**Kick-off: six-axis collaborative welding arm**

Small fabrication shops can't find enough welders for short runs. Our dealers want an arm that a welder leads through a seam by hand and that then repeats it. We plan 1,000 a year at a middle price; it must undercut a fenced robot cell. Dealers install and repair it with hand tools.

**Targets**
- Carry 5 kg, grip and torch included, at 922 mm from the shoulder axis.
- 180°/s at every axis, and at least 240° of travel.
- Return to a taught point within ±0.1 mm.
- 48 V from our control box, about 260 W mean.
- The arm alone, without torch gear or anything that adapts it to the table, under 25 kg, so that one fitter can lift it.
- Footprint within 250 mm square.
- IP54, among spatter and grinding dust.
- On a stop or power loss every axis holds without help from software. One person can free an axis by hand with no power.
- A hand may press on the guiding grip with 150 N without damage.

**Must fit**
- Dealers' pedestals: four M8 on a 132 mm circle, with two 8 mm pins on that circle.
- Our welding table: M8 threads on a 198 mm square.
- Tools to ISO 9409-1-50-4-M6.
- A bought 350 A gas-shielded machine torch: 25 mm barrel, about 1 kg, 20 mm hose 2 m long, Euro plug. Welding current must not reach the arm.

We have CNC lathes and mills, a paint line, and assembly and test bays. Outside firms supply castings, forgings, sheet work, extrusions, mouldings, rubber, gears, heat treatment, plating and circuit boards.

The designer's answer:

## What the joints must carry

The shoulder, J2, sets the size of the arm. I estimate 14 kg of arm beyond it at a mean lever of 0.47 m, which is 65 N m. The payload adds 5 × 9.81 × 0.922 = 45 N m, so about 110 N m in all. With the tool turned outward and the load's centre 25 mm off the flange, that centre lies 981 mm out, and J2 needs about 113 N m.

## Decisions

**1. Offset links instead of forks.** J1 is vertical, J2 to J4 are parallel, and J5 and J6 each stand square to the one before. Links are 425 and 395 mm, and the wrist adds 102 mm, which makes 922. A fork at the elbow would stop the forearm against the upper arm. Here the upper arm runs 138 mm beside the forearm, which leaves 138 − 45 − 40 = 53 mm between the two tubes, so the elbow folds to ±160°. J5 stands 130 mm aside, almost in the upper arm's plane, so in a tight fold the wrist must point away from the upper arm.

**2. Two joint sizes, three of each.** One size throughout would halve the number of different joint parts. But a large joint's bought pieces weigh about 1.7 kg more than a small one's. Three of them in the wrist would add 1.7 × 9.81 × (0.82 + 0.82 + 0.92) = 43 N m at J2, over its rating. So J1 to J3 are large (116 mm across) and J4 to J6 small (80 mm).

**3. Strain wave gears.** A planetary gearbox with 3 arcmin of play moves the tool 0.8 mm at 922 mm; the target is 0.1. A strain wave gear has almost no play and leaves its middle hollow. I hold the flexspline and drive from the circular spline, so 100:1 becomes 101:1. A crossed roller bearing carries each output. 180°/s is 30 rpm, or 3,030 rpm at the motor.

| Joint | Needed, N m | Rated / peak, N m |
|---|---|---|
| J1 | no weight, only acceleration | 125 / 157 |
| J2 | 113 | 125 / 157 |
| J3 | about 50 | 125 / 157 |
| J4 | just under 10, load centre 25 mm off the flange | 10 / 28 |
| J5 | about 7 | 10 / 28 |
| J6 | about 2, from the torch 180 mm off its axis | 10 / 28 |

The large motor gives 1.8 × 101 × 0.7 = 127 N m before seal drag. The wrist's rating is that of its size 14 gear.

**4. A joint that comes out whole.** Gear, motor, brake, encoders and a central cable tube form one module. Screws draw it against a web in the housing. Its output flange sits in a neck on the neighbouring link, held by radial countersunk screws: sixteen M4 on the large joints, eight M3 on the small. At 157 N m each M4 carries 157,000 / (48 × 16) = 204 N. The housing's skirt then covers them, so no screw head at the seam collects spatter. With the drive board and the web screws out, the housing slides off and the neck screws are open again.

**5. Cast tees joined by tubes.** A one-piece cast upper arm would need its own long die and core. Instead one large housing serves J1, J2 and J3, and a 90 × 3 mm tube joins two of them. At its bored ends (2.7 mm wall) 157 N m bends it at about 10 MPa, or 30 beside the pin holes, against some 95 in fatigue, so stiffness sets the diameter, not strength. Epoxy on 24 mm spigots sees 0.6 MPa if the same torque twists the tube. Cross pins clock the tubes while the epoxy cures. A cast elbow narrows from 116 to 80 mm and brings the forearm back into the plane of J1's axis.

**6. Arm wiring inside, torch hose outside.** The 20 mm hose can't pass the wrist's 8 mm cable tube, and no wider tube would help, as the wrist's motor shaft is itself only 17.5 mm across at the rotor. It runs outside in two straps. The arm's four cores make a 6.4 mm bundle, which lies loose even in the wrist's 7 mm bushes. At least 480 mm is free at each joint, so 175° twists it 175 / 0.48 = 365° a metre. No slip ring is needed if the cores last at that twist, which is to be tested; if not, the loops must grow.

**7. Brakes that close by themselves.** Each motor shaft has a spring-applied brake: 2 × 101 = 202 N m on the large joints, 0.3 × 101 = 30 N m on the wrist. A separate 24 V stop line feeds all the brake coils and enables the gate drivers, so no processor can keep a brake open. To free an axis, take off its cap, which four screws hold, and keep a plunger pressed down, with the arm supported.

**8. Sealing.** A PTFE channel pressed by an O-ring closes each turning gap. Each cap squeezes a silicone band from 4.3 to 3.5 mm (large) or 3.8 to 3 mm (small), and its screws have sealing washers.

**9. Foot and table.** The foot has the pedestals' pattern. A 220 mm square steel plate, 28 mm thick, adapts it to the table's 198 mm pattern.

**10. Grip and torch.** The grip bolts to the ISO flange and has two teaching buttons. A bracket with two clamped pivots sets the torch angle. A phenolic laminate lug between bracket and torch clamp keeps the torch's current off the arm.

## Making it at 1,000 a year

- **Housings and elbow:** A356, gravity die cast, T6, machined, painted. Their rooms are wider than their mouths, so they need sand cores, which would not survive pressure die casting.
- **Base, flanges, motor cases, brake plates, encoder housings, tube ends, caps, tool neck, grip:** turned 6061. They are round, and turning needs no dies.
- **Arm tubes:** drawn 6061, bored at the ends.
- **Motor shafts:** 42CrMo4, turned, hardened, ground at the journals.
- **Bracket and torch clamp:** milled 6061. **Base cover:** laser-cut 5052.
- **Collars and cap bands:** pressed EPDM and silicone.
- **Bought:** gears with bearings, frameless motors, brakes, encoders, seals, connectors, buttons, torch.

## Assembly and service

1. Build each module on the bench, thread its harness and test it.
2. Screw J1's module into the base, wire it from below, close the cover and bolt the base to the plate.
3. Build the wrist inward from the tool end.
4. Bond and pin the upper arm and forearm. The upper arm's two rubber collars go on its tube before bonding.
5. Join the links from the base up. At each joint fit the board, earth, plugs and cap last, once both harness lengths stand out of the housing.
6. Fit grip, bracket, torch and hose, then calibrate.

For service a dealer takes off a cap to reach the board and plugs. With its screws, ring nut and circlip out and the pressed-on encoder ring and wave generator pulled off, encoder, brake, flange and gear come off a module; no bond has to be broken. That takes hex keys, a ring nut key, circlip pliers and a puller, all hand tools.

## Check against the brief

| Target | Verdict |
|---|---|
| 5 kg at 922 mm | At J2 113 of 125 N m as drawn, on an estimated weight; to be added up again with the heavier wrist. Missed at J4 once the load's centre is more than about 25 mm off the flange; see below |
| 180°/s | To be tested; 3,030 rpm at the motors |
| 240° travel | Missed at J2 on the table: its axis is 180 mm up, so the 58 mm radius of the elbow touches down at asin((180 − 58) / 425) = 17° below level, which leaves about 213°. For 240° the axis must stand 425 × sin 30° + 58 = 271 mm up, so the adapter must grow by 100 mm, which may take half of the hose's spare length. Met by the bare arm at the other axes, each with the rest turned clear: 320° at the elbow, 350° elsewhere. With torch and hose on, the wrist's travel is to be tested |
| ±0.1 mm | To be tested |
| 48 V, 260 W mean | To be tested; 5.4 A mean behind a 15 A fuse |
| Under 25 kg | To be added up again: 20.6 kg as drawn, which leaves 4.4 kg for the larger gears and brakes called for below and the wider housings round them |
| 250 mm footprint | Met: 220 mm |
| IP54 | To be tested |
| Holds without software | Met for weight: 202 N m against 116, and 30 against 13. To stop a moving arm J2 has only 202 − 116 = 86 N m left; its run-on must be worked out |
| Freed by hand | Met at the brake, after four screws. Whether one person can also hold J2's 110 / 0.922 = 119 N at the wrist is to be tried; if not, add a prop |
| 150 N on the grip | Missed with the arm or the wrist stretched out; see below |
| Pedestal, table, tool and torch fits | Met by size: M8 and pins on 132 mm, M8 on 198, M6 on 50, 25 mm clamp bore. The pins' angle, midway between the screws, is to be checked on a pedestal |
| Welding current off the arm | Missed on the table: steel plate and screws join it to the earthed arm, so a loose return clamp can send the current through the arm's earth wire. The adapter needs an insulating sheet and bushes |
| Led by hand, no fence | Not shown: J2 alone can move the wrist at 0.922 × π = 2.9 m/s, and several joints together move it faster. Speed and contact force must be limited to ISO 10218, and the pull needed to lead the arm tested |
| Middle price | Not costed; quotes must be set against a fenced cell before release |

**Weak spots**
- With 5 kg centred 100 mm off the flange J4 needs about 12.6 N m, over its 10 N m rating. The gear bears a mean of 14, so 100 mm is the limit. The small joints need the next gear size, 17, rated 31 N m. With the load there J2 carries 65 + 51 = 116 of its 125 N m, and each kilogram this adds takes about 8 more, so J2 may need a stronger motor too.
- At full stretch J2 works its gear above the nominal 87 N m. I estimate 19,000 hours at a mean 30°/s, still to be tested.
- 150 N at the grip's end puts 150 × 0.223 = 33 N m on J4, more than its brake's 30, and 150 × 0.198 = 30 N m on J5, which is all that its brake holds. Both joints can slip under a hard push, and with the weight of wrist and torch added J4's gear may pass its 36 N m peak. At full stretch the push puts 150 × 1.04 = 156 N m on J2, on top of 65 N m from the arm's weight. That makes 221 even before the torch's weight, over the brake's 202 and the gear's 204, so the arm can give way under the hand, and until J2 and the small joints are changed no one may push hard on a test arm with the arm or the wrist stretched out. With 5 kg at the grip's end it is 221 + 51 = 272 N m, so J2 needs a 3 N m brake (303 N m) and the next gear size, 32, at a cost in width and weight. J1's bearing takes the same 272 N m as tilt, to be checked with its maker. J4 needs 33 + 13 = 46 N m, so the small joints need 0.6 N m brakes (61 N m).
- The hose is 2 m long and the furthest pose needs about 1.8, so the feeder must stand close to the base.

**Next**

The model that follows has none of these changes yet.
1. Redraw J2 and the small joints. J2 becomes a third size, so one housing no longer serves J1 to J3. Then add up the arm's weight and J2's load again. No arm is released before that.
2. Redraw the adapter, insulated from the table, work out how far J2 may swing over it with the elbow bent, as the wrist can then strike the plate, and try the hose at full reach. This holds up only arms for the table.

design.py (build123d, millimetres) builds the pieces and their assembly, and ends with product, the parts list, where each made piece names the folder of its shop programs. Its other words: bodies: what moves as one, the first standing still; joins: how the copies of a body hold; joints: a tree, each at 0 in the pose drawn; couples: gears, screws, belts and cables; cables: drawn only; order: each copy with the way it comes from, and how far; show: about six seconds of the product at work; stands: false if it is held, hung or bolted down; mounted: what a wall, door or bench holds; beside: lies by the product; yearly: how many are made in a year; spec: the ratings, loads, sizes and flows of such a product; drives: what moves each axis; tools: tool points with their payload; unit: two parts of one bought reducer or screw. Part 1 of 4:

FILE: design.py
"""Six-axis collaborative welding arm, 5 kg at 922 mm, on its adapter plate, with teaching grip, bracket and torch."""

from functools import cache
from math import atan2, cos, degrees, hypot, radians, sin, tan
from types import SimpleNamespace as Sizes

from build123d import *


# ---- Fits, on the radius
FIT = 0.015  # pilots: H7 on g6
SNUG = 0.005  # ground bearing journals, k5
PRESS = 0.01  # dowels in their reamed holes
CRUSH = 0.1  # rubber in its seat
SLIP = 0.04  # the joint modules in their housings
BOND = 0.04  # adhesive line between machined faces
TUBE_BOND = 0.05  # epoxy line in the bored end of an arm tube
SEAM = 0.4  # turning gap between two links
LEAD = 0.5  # lead-in chamfer
EDGE = 0.3  # broken edge
BOARD_T, BOARD_M, SPACER, STANDOFF = 1.6, 2.5, 4, (4.2, 8)

# ---- Metric screws: pitch, tap drill, clearance drill, cap head, key
METRIC = {2: (0.4, 1.6, 2.4, 3.8, 1.5), 2.5: (0.45, 2.05, 2.9, 4.5, 2), 3: (0.5, 2.5, 3.4, 5.5, 2.5), 4: (0.7, 3.3, 4.5, 7, 3),
          5: (0.8, 4.2, 5.5, 8.5, 4), 6: (1, 5, 6.6, 10, 5), 8: (1.25, 6.8, 9, 13, 6)}

# ---- Links and pose
UPPER_ARM, FOREARM = 425, 395
POSE = (-1, -89, 119.5, -2.5, 81, 4)  # controller angles of J1 to J6
LIMITS = ((-175, 175), (-265, 85), (-160, 160), (-265, 85), (-175, 175), (-175, 175))
SPEED, RATIO, PAYLOAD = 180, 101, 5  # flexspline held, circular spline driven: 100 + 1

# ---- The two joint sizes. z runs from the turning seam to the cap, x toward the branch; most pairs are (from, to).
LARGE = Sizes(
    name="Large", r=58, axis=73, out=65, rim=134.5, band=3.5, top=153, dish=(48, 55, 1.5), lug_r=53,
    cap_bore=50, cap_spigot=56, cap_seat=149, cap_roof=2,
    bore=55, room=54.5, web=(56, 61), web_bore=43.5, web_r=50, web_start=0, shoulder=5,  # housing
    bridge_blends=(2, 4),  # radii on the edges of the web's bridge and at its roots
    neck=(48, 53), neck_h=12, neck_z=5.6, m=4, count=12, out_count=16, neck_screw=12, web_screw=12,  # neck and screw circles
    flange_top=18, flange_floor=(4, 13.5), flange_room=32, cord=2, squeeze=0.25, groove=3.7, nose_r=11, nose_seal=(14, 4),  # output flange
    gear_r=55, spline=(14, 24), spline_r=42.5, spline_circle=38.5, spline_screw=25, cup_r=31,  # size 25 gear
    gear_cord=1, spline_seal=33, flex_seal=46, clip=(11.45, 1.2, 1.7),  # its O-rings, and the cam's circlip: root, thickness, margin
    race_r=44, inner_top=43, outer=(25, 44.7), outer_circle=51, outer_screw=30, register=45,  # main bearing
    case=(48, 87.5), case_r=43, hub=(36, 23), case_floor=50, seal=(16, 4),  # motor case
    stator=(23.5, 38), stack=(56, 80), winding=(25, 35.5, 5), gap=0.5, lead_r=34.6, lead_hole=6, lead_slit=2,  # motor
    bearing=(12.5, 18.5, 7), front=42, rear=81.5, shaft_bore=10, rotor_r=14, stub_r=12, flats=22.6, shaft_top=109,
    plate=(86, 91.5), plate_m=2.5, plate_circle=40.5, plate_screw=10, post_r=35,  # brake plate
    brake_r=31, brake_top=106.5, brake_circle=27.3, brake_screw=25, brake_seat=112.5, lining_r=24.5,
    hood_bore=21.5, hood_roof=113.5, hood_top=118.5, ring_top=111.5, tube=(7.5, 9.5), tail=(8.5, 11.5, 4),  # encoder
    board_z=122.5, board_r=47, board_bore=8.5, drop_r=46.5, motor_wire=2,  # drive board
    earth=(50.8, 165), plunger=(39, 6), bush_bore=6.5,  # earth screw: radius and angle; brake release: radius and diameter
    loop=((21, -36, -1), (3, -38, -36), (4, 5, -35), (8, 37, -8), (9, 27, 33), (9, -29, 38), (20, -54, -1), (10, -35, -42), (4, 12, -42), (20, 47, -19), (26, 47, 11),
          (22, 15, 22)),  # corners of the harness's two slack turns in the branch: depth, across and up
    power=(10.2, 5.2, 17), power_r=38, power_angle=92, phases=(12.4, 5.2, 17), phases_r=34, signal_r=38,  # mated connectors
    power_pins=(1.8, 5, 2, 0), phase_pins=(1.9, 3.5, 3, 0),  # hole, pitch, count and offset
    rated=125, peak=157)
SMALL = Sizes(
    name="Small", r=40, axis=53, out=49, rim=100, band=3, top=115, dish=(32, 38.5, 1.2), lug_r=35.8,
    cap_bore=33.2, cap_spigot=38.3, cap_seat=111.5, cap_roof=1.5,
    bore=37, room=36.8, web=(40, 44.5), web_bore=29.5, web_r=33, web_start=22.5, shoulder=4, bridge_blends=None,  # housing
    neck=(32, 36), neck_h=9.5, neck_z=4.3, m=3, count=8, out_count=8, neck_screw=10, web_screw=10,  # neck and screw circles
    flange_top=14.5, flange_floor=(2.5, 10), flange_room=17, cord=1.5, squeeze=0.2, groove=3.1, nose_r=7, nose_seal=(10, 3),  # output flange
    gear_r=35, spline=(10.5, 16.5), spline_r=25, spline_circle=22, spline_screw=16, cup_r=18,  # size 14 gear
    gear_cord=0.6, spline_seal=19, flex_seal=28.5, clip=(7.15, 1, 1.2),  # its O-rings, and the cam's circlip: root, thickness, margin
    race_r=27, inner_top=30.5, outer=(19.5, 31.6), outer_circle=32, outer_screw=20, register=27.5,  # main bearing
    case=(34, 57), case_r=29, hub=(25, 15), case_floor=36, seal=(10.5, 3),  # motor case
    stator=(15.4, 25), stack=(40, 52), winding=(16.3, 23, 3.2), gap=0.4, lead_r=21.8, lead_hole=3.5, lead_slit=1.5,  # motor
    bearing=(7.5, 12, 5), front=29, rear=53.5, shaft_bore=6, rotor_r=8.75, stub_r=7.45, flats=14.2, shaft_top=74.5,
    plate=(55.6, 61), plate_m=2, plate_circle=27, plate_screw=8, post_r=22.8,  # brake plate
    brake_r=19.5, brake_top=72, brake_circle=16.5, brake_screw=20, brake_seat=77.5, lining_r=14,
    hood_bore=13.5, hood_roof=78.5, hood_top=82.5, ring_top=76.5, tube=(4, 5.5), tail=(5, 7.5, 3),  # encoder
    board_z=86, board_r=32, board_bore=6, drop_r=32.3, motor_wire=1.1,  # drive board
    earth=(33.3, 180), plunger=(26.5, 4), bush_bore=3.5,  # earth screw: radius and angle; brake release: radius and diameter
    loop=((13, -24, 23), (11, -38, -7), (0, 9, -34), (12, 36, 2), (17, 22, 28), (3, -19, 30), (30, -33, 9), (11, -30, -20), (11, -3, -35), (7, 25, -26),
          (30, 37, 13)),  # corners of the harness's two slack turns in the branch: depth, across and up
    power=(7.9, 8.5, 16.5), power_r=26.5, power_angle=94, phases=(11.8, 8.5, 16.5), phases_r=25.5, signal_r=26,  # mated connectors
    power_pins=(1.7, 3.96, 2, -0.55), phase_pins=(1.7, 3.96, 3, -0.55),  # hole, pitch, count and offset
    rated=10, peak=28)
CAP_SCREW, CAP_WASHER, CAP_HAUNCH, CAP_PILOT, LUG_H = (2.5, 20), (2.4, 0.5), 3, 1, 14
SPLINE_SEAT, FLANGE_FOOT, BAND_SQUEEZE, SLIDE_WALL, SLIDE_PLAY = 5, 0.5, 0.8, 0.5, 0.1
CAM_HUB, DISC_HUB, TUBE_HEAD, TUBE_NUT, BUSH_H = 3, 4, 1.5, (0.5, 2), 6  # the nut: pitch and height
GAP_PAD, GAP_PAD_AT, GROMMET_LIP = (14, 14, 4.5), (20, 3), 0.8
ENCODER_LEAD, ENCODER_HOLE, ENCODER_SLIT, ENCODER_EXIT = 2.2, 4, 2.5, 270  # eight 0.55 mm cores in a round sleeve, and their way out
RELEASE_ANGLE, RELEASE_T, RELEASE_STROKE, RELEASE_DROP, RELEASE_IN, RELEASE_PROUD = 75, 2, 2, 2, 4, 17  # the brake's lever and plunger
PLATE_ANGLES, POST_ANGLES, BRAKE_ANGLES = (45, 135, 225, 310), (60, 180, 300), (90, 210, 330)  # the plate fits one way
DOWEL, DOWEL_ANGLE = (3, 8), {"Large": 187.5, "Small": 191.25}
NECK_PIN_DROP, NECK_PIN_IN, NECK_SLOT = 2.5, 4.5, (3.04, 4.5)
SOCKETS = dict(power_hub=140, bus_rim=272, bus_hub=208, phases=33, brake=322, encoder=240)  # degrees
BUS_PLUG, BRAKE_PLUG, ENCODER_PLUG = (11.9, 4.5, 8), (5.8, 4.3, 7.3), (10, 3, 6.3)
SIGNAL_D, BEND = 1.1, 3.2  # a lead bends at a radius of so many diameters
EARTH_LUG, EARTH_TERMINAL, EARTH_SCREW = (0.7, 4.7, 8), (0.8, 13, -1), (4, 6)  # sheet, x and z of the wire
BOSS_R, BOSS_H, BOSS_DROP, BOSS_SPOT, BOSS_SCREW, TOOTHED_WASHER = 4, 12, 8, 6.4, (3, 8), (1.6, 3, 0.4)  # each housing's earth boss
LUG_TURNS = dict(hub=145, rim=215)  # the two lugs on it, from below
KEYHOLE_R, KEYHOLE_SLOT, BOARD_EAR, BUNDLE_R, RIM_LEAN = 4, 5, (8, 3.7), 3.2, 6  # where the harness passes a drive board's rim; the ear: radius and reach
RIM_TURN, CLIP_TURN, FAN_TURN, LEAD_OUT, COIL = 90, 180, -90, 12, 20  # how the bundle lies in its grips and leaves them, and its coil in the arm tubes
# The harness's cores: diameter, radius and angle in the bundle, and place in the row above a board's rim
PLUS, MINUS = Sizes(d=2, tube=(2.2, 100), row=2.1, finish="red plastic"), Sizes(d=2, tube=(2.2, 30), row=4.3, finish="black plastic")
BUS, EARTH = Sizes(d=3.2, tube=(1.6, 270), row=-0.8, finish="grey plastic"), Sizes(d=2, tube=(2.2, 168), row=-3.7, finish="green plastic")
CORES = PLUS, MINUS, BUS, EARTH
WRIST_OUT = 77  # the long branch of the first wrist housing
MARK, SKIRT_MARK, BRANCH_MARKS = (1.5, 2.5), {"Large": 180, "Small": 270}, (90, 270)  # zero marks at the seams: across and long, and degrees

# ---- Adapter plate and base
PLATE, PLATE_T, PLATE_CORNER, PLATE_PITCH, PLATE_SEAT = 220, 28, 6, 198, 9
TABLE_SCREW = (8, 30)
FOOT_R, FOOT_H, CONE_H, BASE_H, FOOT_CIRCLE = 74.5, 15.5, 65.5, 79, 66
BASE_BLENDS = {(FOOT_R, FOOT_H): 12, (LARGE.r, CONE_H): 25}
POCKET_Z, POCKET_R, POCKET_FLARE = 18.5, 7.5, 38
FOOT_PIN, FOOT_PIN_ANGLES, FOOT_PIN_PROUD, FOOT_SLOT = (8, 16), (135, 315), 6, 2
BASE_ROOM, COVER_R, COVER_T, COVER_SINK, COVER_CIRCLE = 52, 60.2, 3, 3.5, 55.3
BASE_LEDGE, BASE_LEDGE_BORE, BASE_EARTH_ANGLES, EARTH_EDGE = (68, 74), 37, (225, 270), 5
INLET_ANGLE, INLET_Z, INLET_D = 225, 10, 10
INLET_SEAT, CLEAT, CLEAT_X, CLEAT_PITCH, CLEAT_BITE = (13, 12), (10, 26, 14), 42, 18, 0.3  # grommet and cable clamp
INLET_BOARD, INLET_PITCH, INLET_BACK, INLET_PLUG, FUSE = (60, 50), (52, 42), 12, (24, 18, 10), (2, 15)
P_CLIP_ANGLE, P_CLIP_REACH, P_CLIP_W, P_CLIP_T = 0, 9, 9, 1  # holds the harness under the ledge
BASE_LOOP = ((63, 13, 43), (23, -51, 54), (-31, -43, 68), (-52, -6, 40), (-36, 38, 72), (2, 51, 45), (33, 38, 52))  # corners of its slack loop before the clip
BASE_SERVICE, BASE_FAN = ((24, -38, 38), (-17, -49, 33), (-53, 2, 42), (-33, 20, 41), (-17, 0, 34), (-16, -24, 33)), (7, -12, 40)  # and of its service turn beyond

# ---- Upper arm, elbow and forearm
TUBE_R, COLLAR_R, COLLAR = 45, 58.5, (9, 25)
TUBE_WALL, BORED_WALL, TUBE_START, TUBE_END_BORE, SPIGOT, COLLAR_WALL = 3, 2.7, 14, 39, 24, 2.2
TUBE_PIN, TUBE_PIN_Z, UPPER_PINS, FORE_PINS = (4, 8), 6, (45, 135, 225, 315), (150, 210)  # under the collars, and flush behind the forearm
ELBOW_DROP, ELBOW_OUT = 65, 80
ELBOW_INSIDE, ELBOW_OUTSIDE, ELBOW_SWELL = 12, (72, 88), 4  # tangent lengths of the bend
ELBOW_WALL, ELBOW_HAUNCHES = 4, (5, 3)  # a haunch behind each mouth's shoulder ends within the wall all round

# ---- Tool end. The flange is ISO 9409-1-50-4-M6.
TOOL_FACE, TOOL_BODY, LIGHT, LIGHT_BORE = -47, -40, (-19.5, -16), 38.5
ISO_SPIGOT, ISO_RECESS, ISO_DEPTH, ISO_CIRCLE, ISO_THREAD, ISO_PIN = 31.5, 15.75, 6.2, 25, 8.5, (6, 12)
TOOL_CIRCLE, TOOL_ANGLES, TOOL_ROOM, TOOL_FLOOR, TOOL_PILOT = 35.3, (30, 60, 135, 200, 280, 330), 31.5, -33.5, 1.5
TOOL_LEDGE, TOOL_LEDGE_BORE, TOOL_BOARD_R, TOOL_BOARD_CIRCLE = (-11, -5.5), 23, 30.5, 26
LAMP_ANGLES, WINDOW_D = (0, 45, 90, 120, 170, 225, 260, 305), 3
BUTTON_ANGLES, BUTTON_Z, BUTTON_M, BUTTON_R = (0, 90), -28, 10, 6.5
TOOL_SIGNAL_R, TOOL_SOCKET_ANGLE, SOCKET_PLUG, SPOT, SERVICE_LOOP = 20, 230, (15.8, 4.3, 7.3), 0.8, 12
TOOL_PLUG, TOOL_PLUG_AT, TOOL_TIE_AT = (11.9, 9.6, 4.8), (13, 110), (16, 45)  # side-entry socket and cable tie: radius and angle
TIE, TIE_HOLE, TIE_PITCH = (2.5, 1), 3, 6.6
TOOL_BUS_LOOP = ((-9, 5, -12), (-21, 0, -13), (-22, -13, -13), (-11, -20, -13), (22, -14, -5), (23, 22, -2), (-20, 21, -1), (-15, -22, -2), (21, -17, -1), (16, 15, -4),
                 (-15, 16, 0), (-13, -17, -1), (14, -10, -3), (14, 16, -7), (-12, 11, -5), (-6, -11, -6), (13, -11, -8))  # corners of the slack turns in the tool neck
TOOL_EARTH_LOOP = ((4, 9, -12), (6, 19, -6), (-2, 33, 0), (-22, 23, -2), (-23, -7, -1), (-23, -24, -4), (11, -34, -2), (35, -6, 0), (16, 35, -2), (-26, 24, -5),
                   (-18, -5, -2), (-23, -26, -1), (13, -24, -1), (23, -2, -10), (9, 3, -8), (5, -10, -12), (-6, -9, -13))

# ---- Grip, bracket and torch
GRIP_R, GRIP_WAIST, GRIP_END, GRIP_STEPS, GRIP_BUTTONS = 40, 34, -145, (-54, -68, -126, -140), (-79, -99)
GRIP_BORE, GRIP_FLOOR, GRIP_CIRCLE = 30.6, -56, 34.8
GRIP_SOCKET = (5, 0.5, 6)  # thread, pitch and length
GRIP_WIRE, GRIP_LOOP, GRIP_PLUG, GRIP_PLUG_PITCH, GRIP_CLIP_Z, GRIP_CLIP_WALL = 0.9, 11, (11, 5, 4), 6, -126, 1  # the buttons' in-line plugs and their clip
GLAND_ANGLE, GLAND_Z, DISC_ANGLES = 285, -51, (45, 90, 150, 210, 270, 315)
DISC_T, BRACKET_W, TONGUE, TONGUE_PLAY, KNUCKLE = 12, 30, 12, 0.05, 15
FORK_TAIL, FORK_H, FORK_PIVOT, FORK_SCREWS, FORK_SLOT = -12, 22, (47, -21), (-2, 18), 19
LINK, LINK_SLOPE, LINK_HEAD = 96, 12, 26
TORCH_LEAN, LUG_PIVOT, LUG_BACK = 35.5, (-50, 4), -33
CLAMP_X, CLAMP_W, CLAMP_H, CLAMP_SLIT, CLAMP_SCREW_X, CLAMP_PITCH, LUG_PITCH = (-16, 23), 38, 28, 1.5, 17, 16, 27
LUG_PIN, LUG_PIN_Z = (4, 12), 9
BARREL_R, NECK_R, NECK_CORNER, NECK_BEND, NECK_RADIUS, NECK_END, NOZZLE = 12.5, 10, -181, 38, 80, 66, (14, 84)
HANDLE, HANDLE_R, HANDLE_NECK, SLEEVE_Z, SLEEVE_R, SLEEVE_TIE, HOSE_D = (84, 172), 22, (16.5, 6), 175, 13.5, 20, 20
CUFF, BOOT, BOOT_Z, BOOT_TURN, BOOT_RIBS = (150, 30), (70, 50), 158, -85, 8  # radius and angle of the hose's two bent guards
STRAP_W, STRAP_T, STRAP_TAIL, UPPER_STRAP, FORE_STRAP = 20, 2, 95, 146, 241
FEEDER_PLUG, CONTROL_PLUG = (277, -2), (-150, -330)

UP, DOWN = (Align.CENTER, Align.CENTER, Align.MIN), (Align.CENTER, Align.CENTER, Align.MAX)
FLIP = Rot(180, 0, 0)


# ---------------------------------------------------------------- places, outlines and holes
def at(frame, x=0, y=0, z=0):
    return (frame * Pos(x, y, z)).position


def way(frame, x=0, y=0, z=1):
    return at(frame, x, y, z) - frame.position


def even(count, start=0):
    return [start + 360 * k / count for k in range(count)]


def axial(r, z, angles, under=False):
    """Places on a circle that look up, or down from an underside."""
    return [Rot(0, 0, a) * Pos(r, 0, z) * (FLIP if under else Pos()) for a in angles]


def radial(r, z, angles):
    """Places round a barrel that look outward."""
    return [Rot(0, 0, a) * Pos(r, 0, z) * Rot(0, 90, 0) for a in angles]


def branch(x, z):
    return Pos(x, 0, z) * Rot(0, 90, 0)


def bent(radius, angle):
    """The place at the end of a bend that leaves along z and turns toward -x."""
    return Pos(-radius, 0, 0) * Rot(0, -angle, 0) * Pos(radius, 0, 0)


def side(x, y, z):
    """A place on a flank of the bracket that looks outward."""
    return Pos(x, y, z) * Rot(-90 if y > 0 else 90, 0, 0)


def outline(*corners):
    """A closed half section from corners (r, z) or (r, z, chamfer)."""
    points = []
    for k, corner in enumerate(corners):
        here = Vector(*corner[:2])
        ways = [Vector(*corners[n % len(corners)][:2]) - here for n in (k - 1, k + 1)]
        points += [here + way.normalized() * corner[2] for way in ways] if corner[2:] else [here]
    return [(round(p.X, 3), round(p.Y, 3)) for p in points]


def annulus(r0, r1, z0, z1, edge=0):
    return outline(*[(r, z, edge) if edge and r else (r, z) for r, z in ((r0, z0), (r1, z0), (r1, z1), (r0, z1))])


def turned(points, place=Pos(), mode=Mode.ADD):
    """Revolves a half section about the z axis of a place."""
    plane = Plane(place * Plane.XZ.location)
    with BuildSketch(plane) as section:
        with BuildLine():
            Polyline(*points, close=True)
        make_face()
    revolve(section.sketch.faces(), Axis(plane.origin, plane.y_dir), mode=mode)


def hole(places, d, depth, **more):
    """A set of like holes that run from their places along -z."""
    return Sizes(**{**dict(places=places, d=d, depth=depth, through=True, tap=0, pitch=0, thread=0, seat=None, sink=0, ream=False), **more})


def clear(places, m, depth, **more):
    return hole(places, METRIC[m][2], depth, **more)


def tapped(places, m, thread, through=False, **more):
    pitch, core = METRIC[m][:2]
    return hole(places, core, thread + (0 if through else 2.5 * pitch), through=through, tap=m, pitch=pitch, thread=thread, **more)


def fine(places, m, pitch, depth, **more):
    return hole(places, m - pitch, depth, tap=m, pitch=pitch, thread=depth, **more)


def reamed(places, d, depth, through=False):
    return hole(places, round(d - 0.2, 1), depth + (0 if through else 1), through=through, ream=d, thread=depth)


def drilled(*sets):
    """Cuts sets of holes, with their counterbores, countersinks and drill points."""
    for h in sets:
        r, core = (h.tap or h.ream or h.d) / 2, h.d / 2
        mouth = [(r, 0.2)]
        if h.seat:
            mouth = [(h.seat[0] / 2, 0.2), (h.seat[0] / 2, -h.seat[1]), (r, -h.seat[1])]
        if h.sink:
            mouth = [(h.sink / 2 + 0.2, 0.2), (r, r - h.sink / 2)]
        step = [(r, -h.thread), (core, -h.thread)] if h.thread else []
        end = [(r, -h.depth), (0, -h.depth)] if h.through else [*step, (core, -h.depth), (0, -h.depth - 0.6 * core)]
        with BuildPart() as tool:
            turned([(0, 0.2), *mouth, *end], Rot(0, 0, 50))
        add([place * tool.part.solid() for place in h.places], mode=Mode.SUBTRACT)


def heads(h):
    """Where the screws of a set of holes bear."""
    return [place * Pos(0, 0, -(h.seat[1] if h.seat else 0.1 if h.sink else 0)) for place in h.places]


def countersunk(places, m, depth):
    return clear(places, m, depth, sink=2.24 * m + 0.2)  # ISO 10642


# ---------------------------------------------------------------- housings
def neck_outline(j):
    """The neck that takes an output flange, from its root outside to its mouth inside."""
    return [(j.neck[1], -SEAM), (j.neck[1], j.neck_h, LEAD), (j.neck[0], j.neck_h, LEAD)]


def neck_angles(j):
    """The radial screws lie between those of the circular spline."""
    return even(j.out_count, 180 / j.out_count)


def neck_holes(j, place=Pos()):
    return countersunk([place * p for p in radial(j.neck[1], j.neck_z, neck_angles(j))], j.m, j.neck[1] - j.neck[0] + 0.5)


def neck_slot(j):
    """The slot in a neck's end, in which a dowel clocks the flange."""
    width, depth = NECK_SLOT
    with BuildPart() as slot:
        with Locations((j.neck[0], 0, j.neck_h)):
            Box(2 * (j.neck[1] - j.neck[0] + 1), width, 2 * depth)
    return slot.part


def neck_pin_hole(j):
    return reamed(radial(j.neck[0], j.neck_h - NECK_PIN_DROP, [0]), DOWEL[0] - 2 * PRESS, NECK_PIN_IN)


def neck_pin_place(j):
    return neck_pin_hole(j).places[0] * Pos(0, 0, -NECK_PIN_IN)


def zero_marks(j, place, *angles):
    """Half-round notches in the edge of a seam. They line up with J4 at -90 and the other joints at 0."""
    return hole([place * p for p in axial(j.r, 0, angles)], *MARK)


def tube_pin_holes(r, angles, place=Pos()):
    """Cross pins clock a bonded tube on its spigot while the epoxy cures, and would hold it without."""
    return reamed([place * p for p in radial(r, TUBE_PIN_Z, angles)], TUBE_PIN[0] - 2 * PRESS, TUBE_PIN[1] + 1, True)


def spigot_r(tube_r):
    return tube_r - BORED_WALL - TUBE_BOND


@cache
def tee(r, axis, rim, out):
    """A barrel and a branch of one radius, which run into each other in a tangent blend."""
    reach = min(out - 0.6, r + 12)
    above, below = rim - axis - 0.8, min(reach, axis - 2)
    ribs = []
    for t in map(radians, even(48, 3.75)):
        turn, high = radians(86) * sin(t), (above + below) / 2 * cos(t) + (above - below) / 2 * cos(t) ** 2
        barrel, arm = Vector(cos(turn), sin(turn), 0), Vector(0, r * sin(turn), high).normalized()
        a, b = barrel * r + Vector(0, 0, axis + high), arm * r + Vector(hypot(r / 2 * arm.Y, reach * arm.Z), 0, axis)
        pull = [((b - a) - n * (b - a).dot(n)).normalized() * (b - a).length * 0.4 for n in (barrel, arm)]
        ribs.append(Edge.make_bezier(a, a + pull[0], b - pull[1], b))

    def hoop(points):
        return Wire([Edge.make_spline(points, periodic=True, parameters=list(range(len(points) + 1)))])

    def rims(face):
        return sorted((Wire([e]) for e in face.edges() if e.is_closed), key=lambda w: w.bounding_box().min.X)

    blend = Shell.make_loft([hoop([rib @ (k / 6) for rib in ribs]) for k in range(7)]).face()
    root, throat = rims(blend)
    stub = Shell.make_loft([throat, hoop([Vector(out, (rib @ 1).Y, (rib @ 1).Z) for rib in ribs])], ruled=True).face()
    drum = Solid.make_cylinder(r, rim, Plane((0, 0, 0), (-1, 1, 0), (0, 0, 1))).faces()
    wall = drum.filter_by(GeomType.CYLINDER)[0].make_holes([root])
    return Solid(Shell([wall, *drum.filter_by(GeomType.PLANE), blend, stub, Face(rims(stub)[1])]))


def earth_place(j):
    return axial(j.earth[0], j.rim - BOSS_DROP, j.earth[1:])[0]


def earth_boss(j):
    """Cast on the wall between two web screws, and spot-faced to bare metal."""
    with BuildPart() as boss:
        with BuildSketch(Plane(earth_place(j))):
            with Locations((BOSS_R, 0)):
                SlotCenterToCenter(2 * BOSS_R, 2 * BOSS_R)
        extrude(amount=-BOSS_H)
        Cylinder(j.room + 1, j.rim, align=UP, mode=Mode.INTERSECT)
    return boss.part


def housing_holes(j):
    web = j.web[1] - j.web[0]
    return Sizes(web=clear(axial(j.web_r, j.web[1], even(j.count, j.web_start)), j.m, web),
                 cap=tapped(axial(j.lug_r, j.rim - CAP_PILOT, even(4, 45)), CAP_SCREW[0], 8.5),
                 dowel=hole(axial(j.web_r, j.web[0], [DOWEL_ANGLE[j.name]], True), DOWEL[0] + 0.2, web),
                 earth=tapped([earth_place(j)], BOSS_SCREW[0], BOSS_SCREW[1] - 0.5), mark=zero_marks(j, FLIP, -SKIRT_MARK[j.name]))


def spigot_outline(root):
    """The spigot that is bonded into the forearm tube."""
    r = spigot_r(SMALL.r)
    return outline((SMALL.neck[0], root), (r, root), (r, SPIGOT, LEAD), (SMALL.neck[0], SPIGOT))


def branch_room(j, end, bore, out):
    """The room in the branch up to its end, and the bore from there out. The web bridges it, and takes the next joint's torque from the wall."""
    start, wall = 12, j.room - 0.3
    with BuildPart() as bridge:
        turned(annulus(0, j.r - 0.2, j.case[0], j.web[1]))
        if j.bridge_blends:
            fillet(bridge.edges().filter_by(GeomType.CIRCLE), j.bridge_blends[0])
    with BuildPart() as room:
        turned(outline((0, start), (wall, start), (wall, end, 2), (bore, end), (bore, out), (0, out)), branch(0, j.axis))
        add(bridge.part, mode=Mode.SUBTRACT)
        if j.bridge_blends:
            beyond = room.edges(Select.NEW).filter_by_position(Axis.X, start + 1, end)
            fillet([e for e in beyond if hypot(e.center().Y, e.center().Z - j.axis) > wall - 0.1], j.bridge_blends[1])
    return room.part


def housing_body(j, out):
    """The hollow T with its web, cap lugs and earth boss, up to the end of the branch."""
    with BuildPart() as body:
        add(tee(j.r, j.axis, j.rim, out))
        add(branch_room(j, out - j.shoulder, j.neck[0], out), mode=Mode.SUBTRACT)
        turned([(0, 0), (j.bore + LEAD, 0), (j.bore, LEAD), (j.bore, j.web[0]), (j.web_bore, j.web[0]), (j.web_bore, j.web[1]),
                (j.room, j.web[1]), (j.room, j.rim), (0, j.rim)], mode=Mode.SUBTRACT)
        add(cap_lugs(j.lug_r, j.room, j.rim))
        add(earth_boss(j))
        turned(annulus(0, j.cap_spigot, j.rim - CAP_PILOT, j.rim), mode=Mode.SUBTRACT)
        drilled(*vars(housing_holes(j)).values())
    return body.part


def cap_lugs(r, room, top, height=LUG_H):
    with BuildPart() as lugs:
        with BuildSketch(Plane.XY.offset(top)):
            with PolarLocations(r + 1.3, 4, 45):
                Circle(4.2)
            Circle(room + 1, mode=Mode.INTERSECT)
        extrude(amount=-height)
    return lugs.part


def branch_marks(j, out):
    return zero_marks(j, branch(out - SEAM, j.axis), *BRANCH_MARKS)


def make_housing(j, out):
    mouth = branch(out, j.axis)
    with BuildPart() as housing:
        add(housing_body(j, out - SEAM))
        turned(outline((j.neck[0], -SEAM), *neck_outline(j)), mouth)
        drilled(neck_holes(j, mouth), branch_marks(j, out))
        add(mouth * neck_slot(j), mode=Mode.SUBTRACT)
    return housing.part


def make_large_housing():
    return make_housing(LARGE, LARGE.out)


def make_first_wrist_housing():
    return make_housing(SMALL, WRIST_OUT)


def make_second_wrist_housing():
    return make_housing(SMALL, SMALL.out)


def forearm_pin_holes():
    return Sizes(elbow=tube_pin_holes(SMALL.r, FORE_PINS, branch(ELBOW_OUT, -ELBOW_DROP)),
                 housing=tube_pin_holes(SMALL.r, FORE_PINS, branch(SMALL.out, SMALL.axis) * Rot(0, 0, 180)))


def make_forearm_housing():
    with BuildPart() as housing:
        add(housing_body(SMALL, SMALL.out))
        turned(spigot_outline(0), branch(SMALL.out, SMALL.axis))
        drilled(forearm_pin_holes().housing)
    return housing.part


@cache
def elbow_body(wall=0):
    """The bend's outside, or with a wall the room inside it: round all along, tangent to the housing, and with a slight swell before the tube."""
    big, small, quarters = LARGE.r - wall, SMALL.r - wall, []
    for start in even(4, 45):
        net = []
        for angle, far in ((start, 1), (start + 45, 2 ** 0.5), (start + 90, 1)):
            c, s = far * cos(radians(angle)), far * sin(radians(angle))
            down, back = [(ELBOW_INSIDE * (1 + c * share) + pull * (1 - c * share)) / 2 for pull, share in zip(ELBOW_OUTSIDE, (big / LARGE.r, small / SMALL.r))]
            net.append([(big * c, big * s, -SEAM), (big * c, big * s, -down),
                        (ELBOW_OUT - back, (small + ELBOW_SWELL) * s, (small + ELBOW_SWELL) * c - ELBOW_DROP - ELBOW_SWELL / 2), (ELBOW_OUT, small * s, small * c - ELBOW_DROP)])
        quarters.append(Face.make_bezier_surface(net, [[w] * 4 for w in (1, 0.5 ** 0.5, 1)]))
    ends = Wire.combine([e for face in quarters for e in face.edges() if min(e.bounding_box().size.X, e.bounding_box().size.Z) < 0.01])
    return Solid(Shell([*quarters, *map(Face, ends)]))


def elbow_rings(stock=0):
    """The shoulders inside the two mouths of the elbow."""
    return [([(j.neck[0] - stock, 0), (j.r - 2, 0), (j.r - 2, -4 - haunch), (j.r - 2 - haunch, -4), (j.neck[0] - stock, -4)], place)
            for j, haunch, place in zip((LARGE, SMALL), ELBOW_HAUNCHES, (Pos(0, 0, -SEAM), branch(ELBOW_OUT, -ELBOW_DROP)))]


def elbow_mark():
    return zero_marks(LARGE, Pos(0, 0, -SEAM), SKIRT_MARK["Large"] - 180)


def make_elbow():
    with BuildPart() as elbow:
        add(elbow_body())
        add(elbow_body(ELBOW_WALL), mode=Mode.SUBTRACT)
        for ring in elbow_rings():
            turned(*ring)
        turned(outline((LARGE.neck[0], -SEAM), *neck_outline(LARGE)))
        turned(spigot_outline(0), branch(ELBOW_OUT, -ELBOW_DROP))
        drilled(neck_holes(LARGE), forearm_pin_holes().elbow, elbow_mark())
        add(neck_slot(LARGE), mode=Mode.SUBTRACT)
    return elbow.part


def cap_outline(j):
    inner, outer, deep = j.dish
    foot, roof = j.rim - CAP_PILOT, j.top - deep - j.cap_roof
    return outline((0, roof), (j.cap_bore, roof, CAP_HAUNCH), (j.cap_bore, foot, EDGE), (j.cap_spigot - BOND, foot, EDGE), (j.cap_spigot - BOND, j.rim + j.band),
                   (j.r, j.rim + j.band), (j.r, j.top, 0.8), (outer, j.top), (inner, j.top - deep), (0, j.top - deep))


def cap_holes(j):
    return clear(axial(j.lug_r, j.top, even(4, 45)), CAP_SCREW[0], j.top - j.rim + CAP_PILOT, seat=(5, j.top - j.cap_seat + CAP_WASHER[1]))


def make_cap(j):
    with BuildPart() as cap:
        turned(cap_outline(j))
        drilled(cap_holes(j))
    return cap.part


def make_cap_gasket(j):
    with BuildPart() as band:  # drawn free: the cap, seated on metal, squeezes it by a fifth
        turned(annulus(j.cap_spigot, j.r - CRUSH, j.rim, j.rim + j.band + BAND_SQUEEZE))
    return band.part


def make_sealing_washer():
    return make_ring(CAP_SCREW[0] / 2, CAP_WASHER[0], 0, CAP_WASHER[1])  # captive on its screw


# ---------------------------------------------------------------- joint module, made pieces
def groove_z(j):
    return (j.neck_h + j.flange_top) / 2


def flange_groove(j):
    """Root radius and the two flanks of the hard anodised groove in which the slide ring runs."""
    return j.bore - j.cord + j.squeeze - SLIDE_WALL, groove_z(j) - j.groove / 2, groove_z(j) + j.groove / 2


def flange_outline(j):
    land, rim, (low, high), (seat, deep) = j.neck[0] - FIT, j.bore - 0.25, j.flange_floor, j.nose_seal
    return outline((j.tube[1], low, EDGE), (j.flange_room, low), (j.flange_room, FLANGE_FOOT, LEAD), (land, FLANGE_FOOT, LEAD), (land, j.neck_h),
                   (rim, j.neck_h, EDGE), (rim, j.flange_top, EDGE), (j.spline_r, j.flange_top, LEAD), (j.spline_r, j.spline[0]),
                   (j.cup_r + EDGE, j.spline[0]), (j.cup_r + EDGE, high), (seat, high, EDGE), (seat, high - deep), (j.tube[1], high - deep, EDGE))


def flange_holes(j):
    return Sizes(spline=clear(axial(j.spline_circle, FLANGE_FOOT, even(j.out_count), True), j.m, j.spline[0] - FLANGE_FOOT, seat=(2 * j.m, SPLINE_SEAT - FLANGE_FOOT)),
                 neck=tapped(radial(j.neck[0], j.neck_z, neck_angles(j)), j.m, j.neck_screw - 3), pin=neck_pin_hole(j))


def make_output_flange(j):
    root, low, high = flange_groove(j)
    with BuildPart() as flange:
        turned(flange_outline(j))
        turned(annulus(root, j.r, low, high), mode=Mode.SUBTRACT)
        drilled(*vars(flange_holes(j)).values())
    return flange.part


def case_outline(j):
    (foot, top), (nose, hub), pilot, room = j.case, j.hub, j.register - FIT, j.winding[1] + 0.8
    return outline((j.seal[0], nose, LEAD), (hub, nose, LEAD), (hub, foot - 1.5), (pilot, foot - 1.5, EDGE), (pilot, foot), (j.bore - SLIP, foot, EDGE),
                   (j.bore - SLIP, j.web[0], 0.8), (j.case_r, j.web[0]), (j.case_r, top, EDGE), (j.stator[1], top, EDGE), (j.stator[1], j.stack[0]),
                   (room, j.stack[0]), (room, j.case_floor), (j.bearing[1], j.case_floor, LEAD), (j.bearing[1], j.front), (j.seal[0], j.front))


def case_holes(j):
    flange = j.web[0] - j.case[0]
    return Sizes(gear=tapped(axial(j.outer_circle, j.case[0], even(j.count, j.web_start + 180 / j.count), True), j.m, flange, True),
                 web=tapped(axial(j.web_r, j.case[0], even(j.count, j.web_start), True), j.m, flange, True),
                 dowel=reamed(axial(j.web_r, j.case[0], [DOWEL_ANGLE[j.name]], True), DOWEL[0] - 2 * PRESS, flange, True),
                 plate=tapped(axial(j.plate_circle, j.case[1], PLATE_ANGLES), j.plate_m, j.plate_screw - 3))


def make_motor_case(j):
    with BuildPart() as case:
        turned(case_outline(j))
        drilled(*vars(case_holes(j)).values())
    return case.part


def shaft_flats(j):
    """The two lengths with driving flats: under the wave generator, and under the brake disc."""
    return (j.spline[0] + 0.5, j.spline[1] + CAM_HUB), (j.plate[1] + 1.5, j.plate[1] + 1.7 + DISC_HUB)


def clip_groove(j):
    """Root radius and the two flanks of the groove for the wave generator's circlip, DIN 471."""
    root, thick, margin = j.clip
    low = shaft_flats(j)[0][0] + margin
    return root, low, low + thick + 0.1


def shaft_outline(j):
    (nose, wave), (disc, ring), tip = *shaft_flats(j), j.flange_floor[1] - j.nose_seal[1] + 0.5
    journal, shoulder, stop, collar = j.bearing[0] + SNUG, j.front + j.bearing[2], j.stack[0] - 0.5, j.rotor_r + 1
    return outline((j.shaft_bore, tip), (j.nose_r, tip, EDGE), (j.nose_r, nose), (j.stub_r, nose + LEAD), (j.stub_r, wave), (journal, wave + 1), (journal, shoulder), (j.rotor_r, shoulder),
                   (j.rotor_r, stop - 3), (collar, stop - 2), (collar, stop), (j.rotor_r, stop), (j.rotor_r, j.rear, EDGE), (journal, j.rear),
                   (journal, disc - 1), (j.stub_r, disc), (j.stub_r, ring), (j.nose_r, ring), (j.nose_r, j.shaft_top, EDGE), (j.shaft_bore, j.shaft_top))


def make_motor_shaft(j):
    root, *flanks = clip_groove(j)
    with BuildPart() as shaft:
        turned(shaft_outline(j))
        turned(annulus(root, j.rotor_r, *flanks), mode=Mode.SUBTRACT)
        for low, high in shaft_flats(j):
            with Locations(*axial(j.flats / 2 + 1, low, (90, 270))):
                Box(2, 2 * j.stub_r, high - low, align=UP, mode=Mode.SUBTRACT)
    return shaft.part


def brake_plate_outline(j):
    (under, top), seat, pilot = j.plate, j.bearing[1] + FIT, j.stator[1] - FIT
    floor = j.rear + j.bearing[2] + 1
    return outline((j.seal[0], floor), (seat, floor), (seat, j.rear - 0.3, EDGE), (seat + 2.5, j.rear - 0.3, EDGE), (seat + 2.5, under), (pilot, under, EDGE),
                   (pilot, j.case[1]), (j.case_r, j.case[1], EDGE), (j.case_r, top, EDGE), (j.seal[0], top, EDGE))


def brake_plate_holes(j):
    under, top = j.plate
    return Sizes(case=clear(axial(j.plate_circle, top, PLATE_ANGLES), j.plate_m, top - j.case[1]),
                 brake=tapped(axial(j.brake_circle, top, BRAKE_ANGLES), j.plate_m, top - under, True),
                 post=tapped(axial(j.post_r, top, POST_ANGLES), BOARD_M, top - under, True),
                 lead=hole(axial(j.lead_r, top, [SOCKETS["phases"]]), j.lead_hole, top - under))


def make_brake_plate(j):
    with BuildPart() as plate:
        turned(brake_plate_outline(j))
        drilled(*vars(brake_plate_holes(j)).values())
        with Locations(*brake_plate_holes(j).lead.places):  # the motor's wires slip in from the rim, with their plug on
            Box(j.case_r, j.lead_slit, j.plate[1], align=(Align.MIN, Align.CENTER, Align.MAX), mode=Mode.SUBTRACT)
    return plate.part


def encoder_housing_outline(j):
    seat = j.tail[1] + FIT
    return outline((seat, j.hood_roof), (j.hood_bore, j.hood_roof), (j.hood_bore, j.brake_top, EDGE), (j.brake_r, j.brake_top, EDGE),
                   (j.brake_r, j.hood_top, EDGE), (seat, j.hood_top, EDGE))


def encoder_housing_holes(j):
    return Sizes(brake=clear(axial(j.brake_circle, j.hood_top, BRAKE_ANGLES), j.plate_m, j.hood_top - j.brake_top, seat=(METRIC[j.plate_m][3] + 0.5, j.hood_top - j.brake_seat)),
                 lead=hole(radial(j.brake_r, j.hood_roof - BOARD_T / 2, [ENCODER_EXIT]), ENCODER_HOLE, j.brake_r - j.hood_bore + 0.5, through=False))


def make_encoder_housing(j):
    with BuildPart() as housing:
        turned(encoder_housing_outline(j))
        drilled(*vars(encoder_housing_holes(j)).values())
        with Locations(*encoder_housing_holes(j).lead.places):  # the lead slips in from the foot, with its plug on
            Box(j.hood_top - j.brake_top, ENCODER_SLIT, j.brake_r - j.hood_bore + 0.5, align=(Align.MIN, Align.CENTER, Align.MAX), mode=Mode.SUBTRACT)
    return housing.part


def cable_tube_outline(j):
    (bore, r), head, step, top = j.tube, j.flange_floor[0], j.shaft_top + 0.5, j.hood_top + TUBE_NUT[1]
    return outline((bore, head - TUBE_HEAD, EDGE), (r + 1.2, head - TUBE_HEAD, EDGE), (r + 1.2, head), (r - FIT, head), (r - FIT, step, 0.2), (j.tail[0] - FIT, step),
                   (j.tail[0] - FIT, top, EDGE), (bore, top, EDGE))


def make_cable_tube(j):
    with BuildPart() as tube:
        turned(cable_tube_outline(j))
    return tube.part


def pin_holes(place, d, pitch, count, x=0):
    return hole([place * Pos(x, pitch * (k - (count - 1) / 2), 0) for k in range(count)], d, BOARD_T)


def plug_size(j, end):
    """A wrist board takes its 48 V by an XT30, as the large ones do, and passes them on behind its fuse by a JST VH: neither lead fits the other's socket."""
    return LARGE if end == "rim" else j


def drive_board_holes(j):
    return hole(axial(j.post_r, BOARD_T, POST_ANGLES), BOARD_M + 0.2, BOARD_T)


def plunger_hole(j):
    return hole(axial(j.plunger[0], BOARD_T, [RELEASE_ANGLE]), j.plunger[1] + 1, BOARD_T)


def earth_lug_place(j, end):
    """The two lugs lie on each other, so the earth runs on from wire to wire."""
    return earth_place(j) * Pos(0, 0, EARTH_LUG[0] * list(LUG_TURNS).index(end)) * Rot(0, 0, LUG_TURNS[end])


def on_lugs(j, z=0):
    return [earth_place(j) * Pos(0, 0, 2 * EARTH_LUG[0] + z)]


def make_drive_board(j):
    with BuildPart() as board:
        with BuildSketch() as shape:
            with Locations((j.drop_r, 0)):
                Circle(BOARD_EAR[0])
            Circle(j.drop_r + BOARD_EAR[1], mode=Mode.INTERSECT)
            Circle(j.board_r)
            with PolarLocations(j.earth[0], 1, j.earth[1]):
                Circle(BOSS_R + 1, mode=Mode.SUBTRACT)
            fillet([v for v in shape.vertices() if abs(hypot(v.X, v.Y) - j.board_r) < 0.01], 1)
            Circle(j.board_bore, mode=Mode.SUBTRACT)
            with Locations((j.drop_r, 0)):
                Circle(KEYHOLE_R, mode=Mode.SUBTRACT)
                Rectangle(BOARD_EAR[0], KEYHOLE_SLOT, align=(Align.MIN, Align.CENTER), mode=Mode.SUBTRACT)
        extrude(amount=BOARD_T)
        drilled(drive_board_holes(j), plunger_hole(j))
        drilled(*[pin_holes(socket_place(j, "power_" + end), *plug_size(j, end).power_pins) for end in ("rim", "hub")], pin_holes(socket_place(j, "phases"), *j.phase_pins))
    return board.part


# ---------------------------------------------------------------- joint module, bought pieces
def make_ring(r0, r1, z0, z1, edge=0):
    with BuildPart() as ring:
        turned(annulus(r0, r1, z0, z1, edge))
    return ring.part


def make_ball_rings(bore, outside, width):
    """Inner and outer ring of a deep groove ball bearing."""
    part = bore + 0.32 * (outside - bore)
    with BuildPart() as inner:
        turned(outline((bore, 0, EDGE), (part, 0), (part, width), (bore, width, EDGE)))
    with BuildPart() as outer:
        turned(outline((part + 0.05, 0), (outside, 0, EDGE), (outside, width, EDGE), (part + 0.05, width)))
        for z in (0, width - EDGE):  # the shields lie back from the faces
            turned(annulus(part, outside - 0.3 * (outside - bore), z, z + EDGE), mode=Mode.SUBTRACT)
    return inner.part, outer.part


def flatted_bore(j, low, high, play):
    with BuildSketch(Plane.XY.offset(low)) as bore:
        Circle(j.stub_r + play)
        Rectangle(4 * j.stub_r, j.flats + 2 * BOND, mode=Mode.INTERSECT)
    extrude(bore.sketch, high - low, mode=Mode.SUBTRACT)


def make_wave_generator(j):
    low, high = shaft_flats(j)[0]
    hub, floor = j.stub_r + 5, clip_groove(j)[2]
    with BuildPart() as cam:
        turned(outline((0, floor), (hub, floor), (hub, low), (j.cup_r - 0.7, low, EDGE), (j.cup_r - 0.7, j.spline[1], EDGE), (hub, j.spline[1]), (hub, high, EDGE), (0, high)))
        flatted_bore(j, low, high, -SNUG)
    return cam.part


def make_circlip(j):
    (root, thick, _), top = j.clip, clip_groove(j)[2]
    with BuildPart() as clip:  # DIN 471
        with BuildSketch(Plane.XY.offset(top)):
            with Locations((-0.5, 0)):
                Circle(root + 2)
            with Locations((root + 1.5, 0)):
                RectangleRounded(4.4, 8, 1.2)
            Circle(root, mode=Mode.SUBTRACT)
            Rectangle(2 * root, 1, align=(Align.MIN, Align.CENTER), mode=Mode.SUBTRACT)
            with Locations((root + 1.9, 2.2), (root + 1.9, -2.2)):
                Circle(0.85, mode=Mode.SUBTRACT)
        extrude(amount=-thick)
    return clip.part


def face_groove(j, r, z):
    """The groove for an O-ring of inner radius r in a face of the gear: a quarter of the cord stands proud."""
    turned(annulus(r - 0.2 * j.gear_cord, r + 1.2 * j.gear_cord, z - 0.75 * j.gear_cord, z + 0.75 * j.gear_cord), mode=Mode.SUBTRACT)


def outer_holes(j, low, high):
    return clear(axial(j.outer_circle, low, even(j.count, j.web_start + 180 / j.count), True), j.m, high - low)


def make_flexspline(j):
    low, high, cup = j.outer[1], j.case[0], j.cup_r - 0.1
    with BuildPart() as hat:
        turned([(cup - 0.5, j.spline[0] + 0.5), (cup, j.spline[0] + 0.5), (cup, low), (j.gear_r - BOND, low), (j.gear_r - BOND, high),
                (j.register + EDGE, high), (j.register, high - EDGE), (j.register, low + 0.5), (cup - 0.5, low + 0.5)])
        face_groove(j, j.flex_seal, high)
        drilled(outer_holes(j, low, high))
    return hat.part


def make_circular_spline(j):
    with BuildPart() as spline:
        turned(annulus(j.cup_r, j.spline_r - FIT, *j.spline, EDGE))
        face_groove(j, j.spline_seal, j.spline[0])
        drilled(clear(axial(j.spline_circle, j.spline[1], even(j.out_count)), j.m, j.spline[1] - j.spline[0]))
    return spline.part


def race(j, play):
    """The vee in which the crossed rollers run."""
    middle, vee = (j.outer[0] + j.inner_top) / 2, j.m - 1
    return [(j.race_r + play, middle - vee), (j.race_r + play + vee, middle), (j.race_r + play, middle + vee)]


def make_main_inner_ring(j):
    foot = j.spline[1]
    with BuildPart() as ring:
        turned([(j.cup_r + 1, foot), (j.spline_r, foot), (j.spline_r, foot - 1.5), (j.race_r, foot - 1.5), *race(j, 0), (j.race_r, j.inner_top), (j.cup_r + 1, j.inner_top)])
        drilled(tapped(axial(j.spline_circle, foot, even(j.out_count), True), j.m, 2 * j.m))
    return ring.part


def make_main_outer_ring(j):
    low, high = j.outer
    with BuildPart() as ring:
        turned([(j.race_r + 0.05, low), *race(j, 0.05), (j.race_r + 0.05, high), (j.gear_r - BOND, high), (j.gear_r - BOND, low)])
        drilled(outer_holes(j, low, high))
    return ring.part


def make_stator(j):
    inner, outer, head = j.winding
    with BuildPart() as stator:
        turned(annulus(j.stator[0], j.stator[1] - FIT, *j.stack, LEAD))
        turned(annulus(inner, outer, j.stack[0] - head, j.stack[1] + head, LEAD))
    return stator.part


def make_brake(j):
    """Pressure plate, armature and magnet body, with the slot in which the disc runs."""
    foot, top, disc, bore = j.plate[1], j.brake_top, shaft_flats(j)[1][0], j.stub_r + 2
    with BuildPart() as brake:
        turned(outline((bore, foot - 1), (j.seal[0] - FIT, foot - 1, EDGE), (j.seal[0] - FIT, foot), (j.brake_r, foot, EDGE), (j.brake_r, top, EDGE), (j.hood_bore - FIT, top),
                       (j.hood_bore - FIT, top + 1, EDGE), (j.hood_bore - 1, top + 1), (j.hood_bore - 1, top), (bore, top), (bore, disc + 3.1),
                       (j.lining_r + 0.5, disc + 3.1), (j.lining_r + 0.5, disc + 0.9), (bore, disc + 0.9)))
        drilled(clear(axial(j.brake_circle, top, BRAKE_ANGLES), j.plate_m, top - foot))
        with Locations(release_place(j)):
            Box(2 * RELEASE_IN, j.plunger[1] + 0.2, RELEASE_T + RELEASE_STROKE, align=(Align.MIN, Align.CENTER, Align.MAX), mode=Mode.SUBTRACT)
    return brake.part


def release_place(j):
    return axial(j.brake_r - RELEASE_IN, j.brake_top - RELEASE_DROP, [RELEASE_ANGLE])[0]


def make_brake_release(j):
    """The brake's hand release. With the cap off, a finger on the plunger lifts the armature without any power; let go, the brake's springs close it."""
    (r, d), root = j.plunger, release_place(j)
    with BuildPart() as release:  # the 6:1 lever inside the brake is left out, and the plunger is drawn at rest
        with Locations(root):
            Box(r - j.brake_r + RELEASE_IN, d, RELEASE_T, align=(Align.MIN, Align.CENTER, Align.MAX))
        turned(annulus(0, d / 2, at(root).Z - RELEASE_T - 1, j.board_z + BOARD_T + RELEASE_PROUD, LEAD), axial(r, 0, [RELEASE_ANGLE])[0])
    return release.part

def make_brake_disc(j):
    foot = shaft_flats(j)[1][0]
    with BuildPart() as disc:  # as sold, the lining floats on its hub; both are drawn as one
        turned(annulus(0, j.stub_r + 1.6, foot, foot + DISC_HUB))
        turned(annulus(0, j.lining_r, foot + 1, foot + 3))
        flatted_bore(j, foot, foot + DISC_HUB, FIT)
    return disc.part


def make_motor_encoder_ring(j):
    """With the shaft's nose on an anvil, its steel hub is pressed down to the shoulder, where it also keeps the brake disc on its flats."""
    seat, foot, r, bore, hub, recess = shaft_flats(j)[1][1], j.brake_top + 0.5, j.hood_bore - 1.5, j.nose_r - PRESS, j.stub_r + 1.4, j.stub_r + 2
    with BuildPart() as ring:
        turned(outline((bore, seat, 0.15), (hub, seat), (hub, foot), (r, foot), (r, j.ring_top), (recess, j.ring_top), (recess, j.shaft_top), (bore, j.shaft_top)))
    return ring.part


def make_output_encoder_ring(j):
    """Its hub spaces the tube bearing; the tube nut clamps both against the cable tube's step."""
    bore, hub, r, foot, top = j.tail[0], j.tail[0] + 0.8, j.stub_r + 1.4, j.shaft_top + 0.5, j.hood_top - j.tail[2]
    with BuildPart() as ring:
        turned(outline((bore, foot), (r, foot, 0.2), (r, j.ring_top, 0.2), (hub, j.ring_top), (hub, top), (bore, top)))
    return ring.part


def make_tube_nut(j):
    bore, r, height = j.tail[0], j.tail[0] + 2.2, TUBE_NUT[1]
    with BuildPart() as nut:  # it bears on the inner ring only
        turned([(bore, 0), (bore + 0.8, 0), (bore + 0.8, EDGE), (r, EDGE), (r, height), (bore, height)])
        with PolarLocations(r, 4):
            Box(2, 2, height, align=UP, mode=Mode.SUBTRACT)
    return nut.part


def make_lip_seal(shaft, r, width):
    """The lip and the open side, at z = 0, face the grease."""
    with BuildPart() as seal:
        turned([(shaft, 0.5), (shaft + 0.8, 0.5), (shaft + 1.4, width - 1), (r - 1, width - 1), (r - 1, 0), (r + CRUSH, 0), (r + CRUSH, width), (shaft + 0.6, width), (shaft, 1.2)])
    return seal.part


def make_grommet(h, lead, short=0):
    with BuildPart() as grommet:
        turned(outline((lead / 2, short - h.depth), (h.d / 2 + CRUSH, short - h.depth, EDGE), (h.d / 2 + CRUSH, 0), (h.d / 2 + 0.45, 0), (h.d / 2 + 0.45, GROMMET_LIP), (lead / 2, GROMMET_LIP)))
    return grommet.part


def core_holes(length):
    for core in CORES:
        turned(annulus(0, core.d / 2 - CRUSH, -length, length), axial(core.tube[0], 0, core.tube[1:])[0], Mode.SUBTRACT)


def make_harness_grommet(j):
    """It grips the cores in the middle of the drive board."""
    waist, lip, top = j.board_bore + CRUSH, j.board_bore + GROMMET_LIP, BOARD_T + GROMMET_LIP
    with BuildPart() as grommet:
        turned(outline((0, -GROMMET_LIP), (lip, -GROMMET_LIP, LEAD), (lip, 0), (waist, 0), (waist, BOARD_T), (lip, BOARD_T), (lip, top), (waist - 1, top + 2), (0, top + 2)))
        core_holes(top + 2)
    return grommet.part


def make_rim_grommet():
    """It grips the cores in the keyhole at a drive board's rim, beyond their slack loop, so that no twist reaches their plugs."""
    waist, lip, face = KEYHOLE_R + CRUSH, KEYHOLE_R + LEAD, BOARD_T / 2
    half = [(waist, face), (lip, face), (lip, face + GROMMET_LIP, EDGE), (0, face + GROMMET_LIP)]
    with BuildPart() as grommet:
        turned(outline(*half, *[(r, -z, *edge) for r, z, *edge in half[::-1]]))
        core_holes(BOARD_T + GROMMET_LIP)
    return grommet.part


def make_harness_bush(j):
    """It lines the turning mouth of the cable tube. The cores slide and turn freely in it."""
    waist, lip = j.tube[0] + 2 * PRESS, j.tube[1]
    with BuildPart() as bush:
        turned(outline((j.bush_bore, -GROMMET_LIP, LEAD), (lip, -GROMMET_LIP), (lip, 0), (waist, 0), (waist, BUSH_H, EDGE), (j.bush_bore, BUSH_H)))
    return bush.part


def make_earth_lug():
    """A crimped ring terminal whose barrel is bent upright."""
    (sheet, x, top), (bore, r, _) = EARTH_LUG, TOOTHED_WASHER
    with BuildPart() as lug:
        turned(annulus(bore, r - 0.2, 0, sheet))
        with Locations((r, 0, 0)):
            Box(2 * sheet, 1.6, sheet, align=UP)
        with Locations((r + 0.5, 0, 0)):
            Box(sheet, 1.6, top / 2, align=UP)
        turned(annulus(0, 1.5, 3, top), Pos(x, 0, 0))
    return lug.part


def make_toothed_washer():
    bore, r, thick = TOOTHED_WASHER
    with BuildPart() as washer:  # DIN 6797 A, drawn pressed flat; captive on its screw
        turned(annulus(bore, r, 0, thick))
        with PolarLocations(r, 6):
            Box(1.2, 1, thick, align=UP, mode=Mode.SUBTRACT)
    return washer.part


def make_earth_terminal():
    """A straight crimped ring terminal."""
    sheet, x, z = EARTH_TERMINAL
    with BuildPart() as terminal:
        turned(annulus(2.15, 4, 0, sheet))
        with Locations((5.5, 0, 0)):
            Box(5, 3, sheet, align=UP)
        turned(annulus(0, 1.7, 6.5, x), branch(0, z))
    return terminal.part


def make_gap_pad():
    with BuildPart() as pad:  # drawn free: it is squeezed between the board's bridge and the encoder housing
        Box(*GAP_PAD, align=UP)
    return pad.part


def make_o_ring(r, cord):
    with BuildPart() as ring:  # drawn free, of inner radius r
        Torus(r + cord / 2, cord / 2)
    return ring.part


def make_slide_ring(j):
    """The turning seal: a PTFE channel that slides in the flange's groove. The O-ring in it stands still in the housing's skirt and presses it lightly home."""
    root, low, high = flange_groove(j)
    with BuildPart() as ring:
        turned(annulus(root, j.bore - 0.5, low + SLIDE_PLAY, high - SLIDE_PLAY))
        turned(annulus(root + SLIDE_WALL, j.bore, low + SLIDE_PLAY + SLIDE_WALL, high - SLIDE_PLAY - SLIDE_WALL), mode=Mode.SUBTRACT)
    return ring.part


def make_post(m, height, stud):
    with BuildPart() as post:
        with BuildSketch():
            RegularPolygon(m, 6, major_radius=False, rotation=30)
        extrude(amount=height)
        Cylinder(m / 2, stud, align=DOWN)
        drilled(tapped([Pos(0, 0, height)], m, 6))
    return post.part


def make_connector(length, width, height):
    """A keyed board socket with its plug in it; the latch rib is the key."""
    with BuildPart() as connector:  # only the socket is soldered; the two are drawn as one
        Box(width, length, 0.7 * height, align=UP)
        Box(width - 0.8, length - 1, height, align=UP)
        with Locations((width / 2 - 0.4, 0, 0)):
            Box(0.8, length / 3, height, align=UP)
    return connector.part


def hex_socket(across, top, deep):
    with BuildSketch(Plane.XY.offset(top)) as key:
        RegularPolygon(across / 2, 6, major_radius=False)
    extrude(key.sketch, -deep, mode=Mode.SUBTRACT)


@cache
def make_cap_screw(m, length):
    head, key = METRIC[m][3:]
    with BuildPart() as screw:  # ISO 4762
        turned(outline((0, -length), (m / 2, -length, m / 10), (m / 2, 0), (head / 2, 0), (head / 2, m, m / 10), (0, m)))
        hex_socket(key, m, 0.55 * m)
    return screw.part


@cache
def make_flat_screw(m, length):
    with BuildPart() as screw:  # ISO 10642
        turned(outline((0, -length), (m / 2, -length, m / 10), (m / 2, -0.62 * m), (1.12 * m, 0), (0, 0)))
        hex_socket(METRIC[m][4] - 0.5, 0, 0.45 * m)
    return screw.part


@cache
def make_dowel(d, length):
    return make_ring(0, d / 2, 0, length, d / 10)  # ISO 2338


# ---------------------------------------------------------------- adapter plate and base
BASE_NECK = Pos(0, 0, BASE_H) * Rot(0, 0, 90)
CLEAT_PLACE = Rot(0, 0, INLET_ANGLE) * Pos(CLEAT_X, 0, 0)


def adapter_plate_holes():
    corners = [Pos(0, 0, PLATE_T) * p for p in GridLocations(PLATE_PITCH, PLATE_PITCH, 2, 2).local_locations]
    return Sizes(table=clear(corners, 8, PLATE_T, seat=(15, PLATE_SEAT)),
                 foot=tapped(axial(FOOT_CIRCLE, PLATE_T, even(4)), 8, PLATE_T, True),
                 pin=reamed(axial(FOOT_CIRCLE, PLATE_T, FOOT_PIN_ANGLES), FOOT_PIN[0] - 2 * PRESS, FOOT_PIN[1] - FOOT_PIN_PROUD))
